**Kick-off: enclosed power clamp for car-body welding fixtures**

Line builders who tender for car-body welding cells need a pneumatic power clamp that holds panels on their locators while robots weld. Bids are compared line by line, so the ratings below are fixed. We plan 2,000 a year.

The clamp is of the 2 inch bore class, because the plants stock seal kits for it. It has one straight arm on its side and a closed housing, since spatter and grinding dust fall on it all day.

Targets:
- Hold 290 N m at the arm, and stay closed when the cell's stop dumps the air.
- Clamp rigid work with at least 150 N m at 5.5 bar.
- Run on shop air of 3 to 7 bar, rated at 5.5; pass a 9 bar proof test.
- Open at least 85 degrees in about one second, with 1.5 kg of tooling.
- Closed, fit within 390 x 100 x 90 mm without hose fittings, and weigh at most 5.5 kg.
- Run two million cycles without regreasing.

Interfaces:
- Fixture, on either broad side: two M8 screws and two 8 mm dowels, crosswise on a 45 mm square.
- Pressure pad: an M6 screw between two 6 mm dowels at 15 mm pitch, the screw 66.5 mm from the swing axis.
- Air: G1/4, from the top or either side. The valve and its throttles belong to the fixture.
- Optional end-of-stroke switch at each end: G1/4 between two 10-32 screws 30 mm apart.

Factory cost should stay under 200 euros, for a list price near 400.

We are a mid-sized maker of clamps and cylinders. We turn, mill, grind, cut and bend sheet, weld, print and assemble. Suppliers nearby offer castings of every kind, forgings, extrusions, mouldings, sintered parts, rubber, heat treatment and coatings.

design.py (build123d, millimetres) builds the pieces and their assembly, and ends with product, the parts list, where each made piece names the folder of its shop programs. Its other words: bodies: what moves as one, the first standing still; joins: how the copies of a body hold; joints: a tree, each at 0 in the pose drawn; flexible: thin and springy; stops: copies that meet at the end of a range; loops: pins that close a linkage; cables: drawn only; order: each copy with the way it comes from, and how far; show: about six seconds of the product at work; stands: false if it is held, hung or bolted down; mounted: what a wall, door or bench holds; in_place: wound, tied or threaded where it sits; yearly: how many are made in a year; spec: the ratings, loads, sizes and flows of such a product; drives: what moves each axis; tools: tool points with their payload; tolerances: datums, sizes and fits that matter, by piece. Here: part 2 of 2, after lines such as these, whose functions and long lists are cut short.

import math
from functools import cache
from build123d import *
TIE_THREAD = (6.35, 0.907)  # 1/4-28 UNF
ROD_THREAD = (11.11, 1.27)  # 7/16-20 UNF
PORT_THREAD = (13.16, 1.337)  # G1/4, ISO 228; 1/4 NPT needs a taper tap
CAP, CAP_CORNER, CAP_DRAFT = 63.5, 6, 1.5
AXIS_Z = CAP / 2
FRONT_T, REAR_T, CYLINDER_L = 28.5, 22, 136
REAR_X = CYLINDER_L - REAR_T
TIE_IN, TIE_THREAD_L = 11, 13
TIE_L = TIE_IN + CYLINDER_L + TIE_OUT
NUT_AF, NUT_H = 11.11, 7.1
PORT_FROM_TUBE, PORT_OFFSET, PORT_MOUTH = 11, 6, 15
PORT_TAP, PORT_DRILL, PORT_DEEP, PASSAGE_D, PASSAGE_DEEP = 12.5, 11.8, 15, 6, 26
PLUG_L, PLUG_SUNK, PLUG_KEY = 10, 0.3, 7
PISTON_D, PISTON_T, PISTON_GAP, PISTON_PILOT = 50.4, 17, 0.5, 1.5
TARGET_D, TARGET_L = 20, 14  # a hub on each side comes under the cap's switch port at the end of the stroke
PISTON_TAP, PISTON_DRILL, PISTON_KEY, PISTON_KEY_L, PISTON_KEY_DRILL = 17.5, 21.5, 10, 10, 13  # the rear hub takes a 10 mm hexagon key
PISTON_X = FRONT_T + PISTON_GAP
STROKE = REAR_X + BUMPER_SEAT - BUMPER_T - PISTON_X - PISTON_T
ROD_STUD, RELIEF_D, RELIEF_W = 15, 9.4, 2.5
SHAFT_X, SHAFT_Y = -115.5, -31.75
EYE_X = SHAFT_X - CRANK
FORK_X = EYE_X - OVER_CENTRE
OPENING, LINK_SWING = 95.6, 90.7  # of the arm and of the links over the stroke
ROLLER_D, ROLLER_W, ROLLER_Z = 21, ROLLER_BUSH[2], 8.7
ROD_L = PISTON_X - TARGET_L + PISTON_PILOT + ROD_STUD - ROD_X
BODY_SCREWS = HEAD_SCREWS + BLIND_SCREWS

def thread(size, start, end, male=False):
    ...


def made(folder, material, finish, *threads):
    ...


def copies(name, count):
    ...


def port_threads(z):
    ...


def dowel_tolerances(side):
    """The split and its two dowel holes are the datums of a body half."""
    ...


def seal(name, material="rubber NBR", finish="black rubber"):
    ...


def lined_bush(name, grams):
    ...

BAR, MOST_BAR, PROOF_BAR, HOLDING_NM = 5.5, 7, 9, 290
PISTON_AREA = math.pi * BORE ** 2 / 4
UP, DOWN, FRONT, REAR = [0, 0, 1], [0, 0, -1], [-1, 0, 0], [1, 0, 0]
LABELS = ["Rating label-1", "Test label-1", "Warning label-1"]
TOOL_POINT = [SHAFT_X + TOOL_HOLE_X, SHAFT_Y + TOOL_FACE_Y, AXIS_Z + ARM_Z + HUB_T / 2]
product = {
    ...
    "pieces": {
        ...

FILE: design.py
        "Piston rod": made("piston_rod", "steel C45", "chrome", thread(ROD_THREAD, (0, 0, 0), (0, 0, ROD_STUD - RELIEF_W), True),
                           thread(ROD_THREAD, (0, 0, ROD_L), (0, 0, ROD_L - ROD_STUD + RELIEF_W), True)),
        "Piston": made("piston", "aluminium 6061-T6", "aluminium", thread(ROD_THREAD, (0, 0, PISTON_PILOT - TARGET_L), (0, 0, PISTON_PILOT - TARGET_L + PISTON_TAP))),
        "Rod bush": made("rod_bush", "phosphor bronze", "bronze"),
        "Front cap": made("front_cap", "aluminium A356", "aluminium", *port_threads(FRONT_T - PORT_FROM_TUBE)),
        "Rear cap": made("rear_cap", "aluminium A356", "aluminium", *port_threads(PORT_FROM_TUBE)),
        "Tube": made("tube", "aluminium 6061-T6", "#2b2d2e anodised"),
        "Bumper": made("bumper", "rubber NBR", "black rubber"),
        "Tie rod": made("tie_rod", "steel C45", "blackened steel", thread(TIE_THREAD, (0, 0, 0), (0, 0, TIE_THREAD_L), True), thread(TIE_THREAD, (0, 0, TIE_L), (0, 0, TIE_L - TIE_THREAD_L), True)),
        "Dowel": {"bought": "hardened dowel pin ISO 8734 6m6x16", "material": "bearing steel 100Cr6", "finish": "steel"},
        "Body screw": {"bought": "ISO4762 M4x16", "finish": "blackened steel"},
        "Arm screw": {"bought": "ISO7380 M6x16", "finish": "blackened steel"},
        "Tie nut": {"bought": "thick hex nut 1/4-28 UNF", "material": "steel", "finish": "blackened steel", "threads": [thread(TIE_THREAD, (0, 0, 0), (0, 0, NUT_H))]},
        "Port plug": {"bought": "hex socket pipe plug DIN 906 R1/4, precoated with sealant", "material": "steel", "finish": "zinc steel", "threads": [thread(PORT_THREAD, (0, 0, 0), (0, 0, -PLUG_L), True)]},
        "Shaft bush": lined_bush("flanged plain bush ISO 3547 25x28x11.5, flange 35", 14),
        "Roller bush": {"bought": "steel-backed plain bush with a woven PTFE fabric liner, ISO 3547 size 10x12x6, 100 MPa oscillating", "material": "steel", "finish": "steel", "grams": 1.5},
        "Unlock plug": seal("barbed push-in blanking plug NBR for a 6 mm hole"),
        "Shaft O-ring": seal("ORING 25x1.8"),
        "Bush O-ring": seal("ORING 25x1.5"),
        "Tube O-ring": seal("ORING 53x1"),
        "Piston cup": seal("U-cup piston seal NBR 2 x 1-3/4 x 1/8 inch"),
        "Rod seal": seal("U-cup rod seal NBR 5/8 x 7/8 x 1/8 inch"),
        "Rod wiper": seal("U-cup rod wiper seal NBR 5/8 x 13/16 x 3/32 inch"),
        "Wear band": {**seal("split wear band, filled PTFE, 2.5 x 1.55 strip, for a 50.8 bore", "PTFE", "brown plastic"), "flexible": True},
        "Rating label": seal("self-adhesive foil label 36x67", "PET", "aluminium"),
        "Test label": seal("self-adhesive foil label 12x47", "PET", "aluminium"),
        "Warning label": seal("self-adhesive foil label 34x66", "PET", "aluminium"),
    },
    "bodies": {
        "frame": ["Lower body-1"],
        "piston": ["Piston-1", "Piston rod-1", "Rod end-1", "Pivot bush-2", "Wear band-1", *copies("Piston cup", 2)],
        "links": [*copies("Link", 2), "Crank pin-1", "Fork pin-1"],
        "lower roller": ["Roller-1", "Roller bush-1"],
        "upper roller": ["Roller-2", "Roller bush-2"],
        "arm": ["Crank shaft-1", "Pivot bush-1", "Arm-1", "Seat washer-1", "Arm screw-1"],
    },
    "joins": [
        ["Shaft bush-1", "Lower body-1", "press"], ["Shaft bush-2", "Upper body-1", "press"], ["Blanking disc-1", "Lower body-1", "press"],
        ["Pivot bush-1", "Crank shaft-1", "press"], ["Pivot bush-2", "Rod end-1", "press"], *[[f"Roller bush-{k}", f"Roller-{k}", "press"] for k in (1, 2)],
        *[[pin, link, "press"] for pin in ("Crank pin-1", "Fork pin-1") for link in copies("Link", 2)],
        ["Piston-1", "Piston rod-1", "glue"], ["Rod end-1", "Piston rod-1", "glue"],  # anaerobic compound on thread and pilot
        ["Unlock plug-1", "Lower body-1", "snap"],
        ["Bumper-1", "Rear cap-1", "glue"], *[[foil, "Tube-1", "glue"] for foil in LABELS],
    ],
    # The stroke leads toggle and swing through the loop; the rollers idle on the track
    "joints": [
        {"name": "stroke", "type": "slide", "on": "frame", "moves": "piston", "at": [PISTON_X, 0, AXIS_Z], "axis": REAR, "range": [0, STROKE]},
        {"name": "toggle", "type": "hinge", "on": "piston", "moves": "links", "at": [FORK_X, 0, AXIS_Z], "axis": UP, "range": [-LINK_SWING, 0]},
        {"name": "swing", "type": "hinge", "on": "frame", "moves": "arm", "at": [SHAFT_X, SHAFT_Y, AXIS_Z], "axis": DOWN, "range": [0, OPENING]},
        *[{"name": f"{side} roll", "type": "hinge", "on": "piston", "moves": f"{side} roller", "at": [FORK_X, 0, AXIS_Z + s * (ROLLER_Z + ROLLER_W / 2)], "axis": UP} for side, s in (("lower", -1), ("upper", 1))],
    ],
    "loops": [{"between": ["links", "arm"], "at": [EYE_X, SHAFT_Y, AXIS_Z], "axis": UP}],
    # The rod end stops the toggle 0.4 past centre; the links then press the crank's heel on its hardened stop, which fixes the closed angle
    "stops": [{"joint": "stroke", "at": 0, "between": ["Rod end-1", "Lower body-1"]}, {"joint": "swing", "at": 0, "between": ["Crank shaft-1", "Lower body-1"]},
              {"joint": "stroke", "at": STROKE, "between": ["Piston-1", "Bumper-1"]}],
    # rated and peak are the push at 5.5 and 7 bar; the pull is a tenth less. With a friction of 0.08 in the lined bushes and 0.12 in the hardened ones, 5.5 bar locks about 250 N m on rigid work.
    # The toggle lets go of 90 N m at 1.3 bar and of the 290 N m holding load at 4.1 bar (5.4 bar at 0.12 in all), or at a tap through the unlock hole, which a loaded arm must not get until there is a catch.
    "drives": [{"joint": "stroke", "by": ["Tube-1", "Piston-1"], "rated": round(PISTON_AREA * BAR / 10), "peak": round(PISTON_AREA * MOST_BAR / 10), "speed": STROKE, "brake": False}],
    "tools": [{"on": "Arm-1", "at": TOOL_POINT, "payload_kg": 1.5}],
    # The only supply is air, 3 to 7 bar, from the fixture's 5/2 valve: the rear port closes the arm, the front port opens it.
    # No motor, brake, encoder, switch or board is fitted; the cell's stop dumps the air: a closed arm stays locked, and the check valve from the box, on the front port, holds an open one.
    # An optional end-of-stroke switch takes the place of the plug under each cap and senses the piston's hub.
    "cables": [],
    # Each nut is first locked on its tie rod with high-strength compound, so that a socket drives the pair as one bolt, at 4 N m.
    # With threadlocker, piston and rod end take 20 N m against the rod's flats, body screws 3 N m and the arm screw 10 N m. The plugs take 12 N m.
    # The pivot bushes are packed with MoS2 grease before their pins go in.
    # Track, rollers and stops are greased before the upper half goes on. Rollers in grades 0.02 apart set the heel's preload; the middle grade is drawn
    "order": [
        {"group": "gland", "steps": [
            {"put": ["Rod bush-1"]},
            {"put": ["Rod seal-1", "Rod wiper-1", "Bush O-ring-1"], "in_place": "opened"}]},  # folded or stretched into their grooves
        {"group": "front end", "steps": [
            {"put": ["Front cap-1"]},
            {"put": ["@gland"], "from": FRONT, "travel": 20},
            {"put": ["Tube O-ring-1"], "from": REAR, "travel": 10}]},
        {"group": "toggle", "steps": [
            {"put": ["Crank shaft-1"]},
            {"put": ["Pivot bush-1"], "from": UP, "travel": 15},
            {"put": copies("Link", 2), "from": FRONT, "travel": 30},
            {"put": ["Crank pin-1"], "from": UP, "travel": 25}]},
        {"group": "bushed rod end", "steps": [
            {"put": ["Rod end-1"]},
            {"put": ["Pivot bush-2"], "from": UP, "travel": 20}]},
        *[{"group": f"bushed roller {k}", "steps": [
            {"put": [f"Roller-{k}"]},
            {"put": [f"Roller bush-{k}"], "from": UP, "travel": 10}]} for k in (1, 2)],
        *[{"group": f"tie bolt {k}", "steps": [
            {"put": [f"Tie rod-{k}"]},
            {"put": [f"Tie nut-{k}"], "from": REAR, "travel": 15}]} for k in range(1, 5)],
        {"group": "works", "steps": [
            {"put": ["Piston rod-1"]},
            {"put": ["Piston-1"], "from": REAR, "travel": 25},
            {"put": [*copies("Piston cup", 2), "Wear band-1"], "in_place": "opened"},  # the band is opened, the cups are stretched on
            {"put": ["@front end"], "from": FRONT, "travel": 170},
            {"put": ["@bushed rod end"], "from": FRONT, "travel": 30},
            {"put": ["@toggle"], "from": [0, -1, 0], "travel": 30},
            {"put": ["Fork pin-1"], "from": UP, "travel": 30}]},
        {"group": "upper half", "steps": [
            {"put": ["Upper body-1"]},
            {"put": ["Shaft O-ring-1"], "from": DOWN, "travel": 25},
            {"put": ["Shaft bush-2"], "from": DOWN, "travel": 25}]},
        {"group": "rear end", "steps": [
            {"put": ["Rear cap-1"]},
            {"put": ["Bumper-1", "Tube O-ring-2"], "from": FRONT, "travel": 10}]},
        {"put": ["Lower body-1"]},
        {"put": ["Shaft bush-1", *copies("Dowel", 2)], "from": UP, "travel": 25},
        {"put": ["Blanking disc-1"], "from": DOWN, "travel": 15},
        {"put": ["@bushed roller 1"], "from": UP, "travel": 20},
        {"put": ["@works"], "from": UP, "travel": 45},
        {"put": ["@bushed roller 2"], "from": UP, "travel": 15},
        {"put": ["@upper half"], "from": UP, "travel": 50},
        {"put": copies("Body screw", len(BODY_SCREWS)), "from": DOWN, "travel": 40},
        {"put": ["Tube-1"], "from": REAR, "travel": 40},
        *[{"put": [foil], "from": [0, -1, 1], "travel": 30} for foil in LABELS],
        {"put": ["@rear end"], "from": REAR, "travel": 15},
        *[{"put": [f"@tie bolt {k}"], "from": REAR, "travel": 160} for k in range(1, 5)],
        *[{"put": [f"Port plug-{k}", f"Port plug-{k + 3}"], "from": way, "travel": 15} for k, way in ((1, UP), (2, [0, -1, 0]), (3, DOWN))],
        {"put": ["Unlock plug-1"], "from": FRONT, "travel": 15},
        {"put": ["Arm-1"], "from": UP, "travel": 25},
        {"put": ["Seat washer-1"], "from": UP, "travel": 10},
        {"put": ["Arm screw-1"], "from": UP, "travel": 25},
    ],
    "show": [{"move": {"stroke": STROKE}, "seconds": 1.5}, {"move": {"stroke": 0}, "seconds": 1.5}, {"move": {"stroke": STROKE}, "seconds": 1.5}, {"move": {"stroke": 0}, "seconds": 1.5}],
    "stands": False,  # bolted to its fixture by the pads of either half, with two M8 screws and two 8 mm dowels
    "mounted": ["Lower body-1"],
    "tolerances": {"Lower body": dowel_tolerances(-1), "Upper body": dowel_tolerances(1)},
    "spec": {
        "grams": 4200,
        "size": [348, 87, 80],
        "mates": [["Front cap-1", "G1/4"], ["Rear cap-1", "G1/4"], ["Upper body-1", "M8"], ["Lower body-1", "M8"]],
        "work": [{"drive": "stroke", "by": "fluid", "out": "swing", "travel": OPENING, "rated": round(PISTON_AREA * BAR / 10)}],
        "loads": [{"joint": "swing", "newton_metres": HOLDING_NM}, {"in": "Tube-1", "bar": PROOF_BAR}],
        "flows": [{"of": "air", "bar": MOST_BAR, "in": [x + z, CAP / 2 - 2, AXIS_Z + PORT_OFFSET], "out": [inside, TARGET_D / 2 + 1, AXIS_Z], "bore": PASSAGE_D - 1}
                  for x, z, inside in ((0, FRONT_T - PORT_FROM_TUBE, FRONT_T - 1), (REAR_X, PORT_FROM_TUBE, REAR_X - 20))],
    },
}
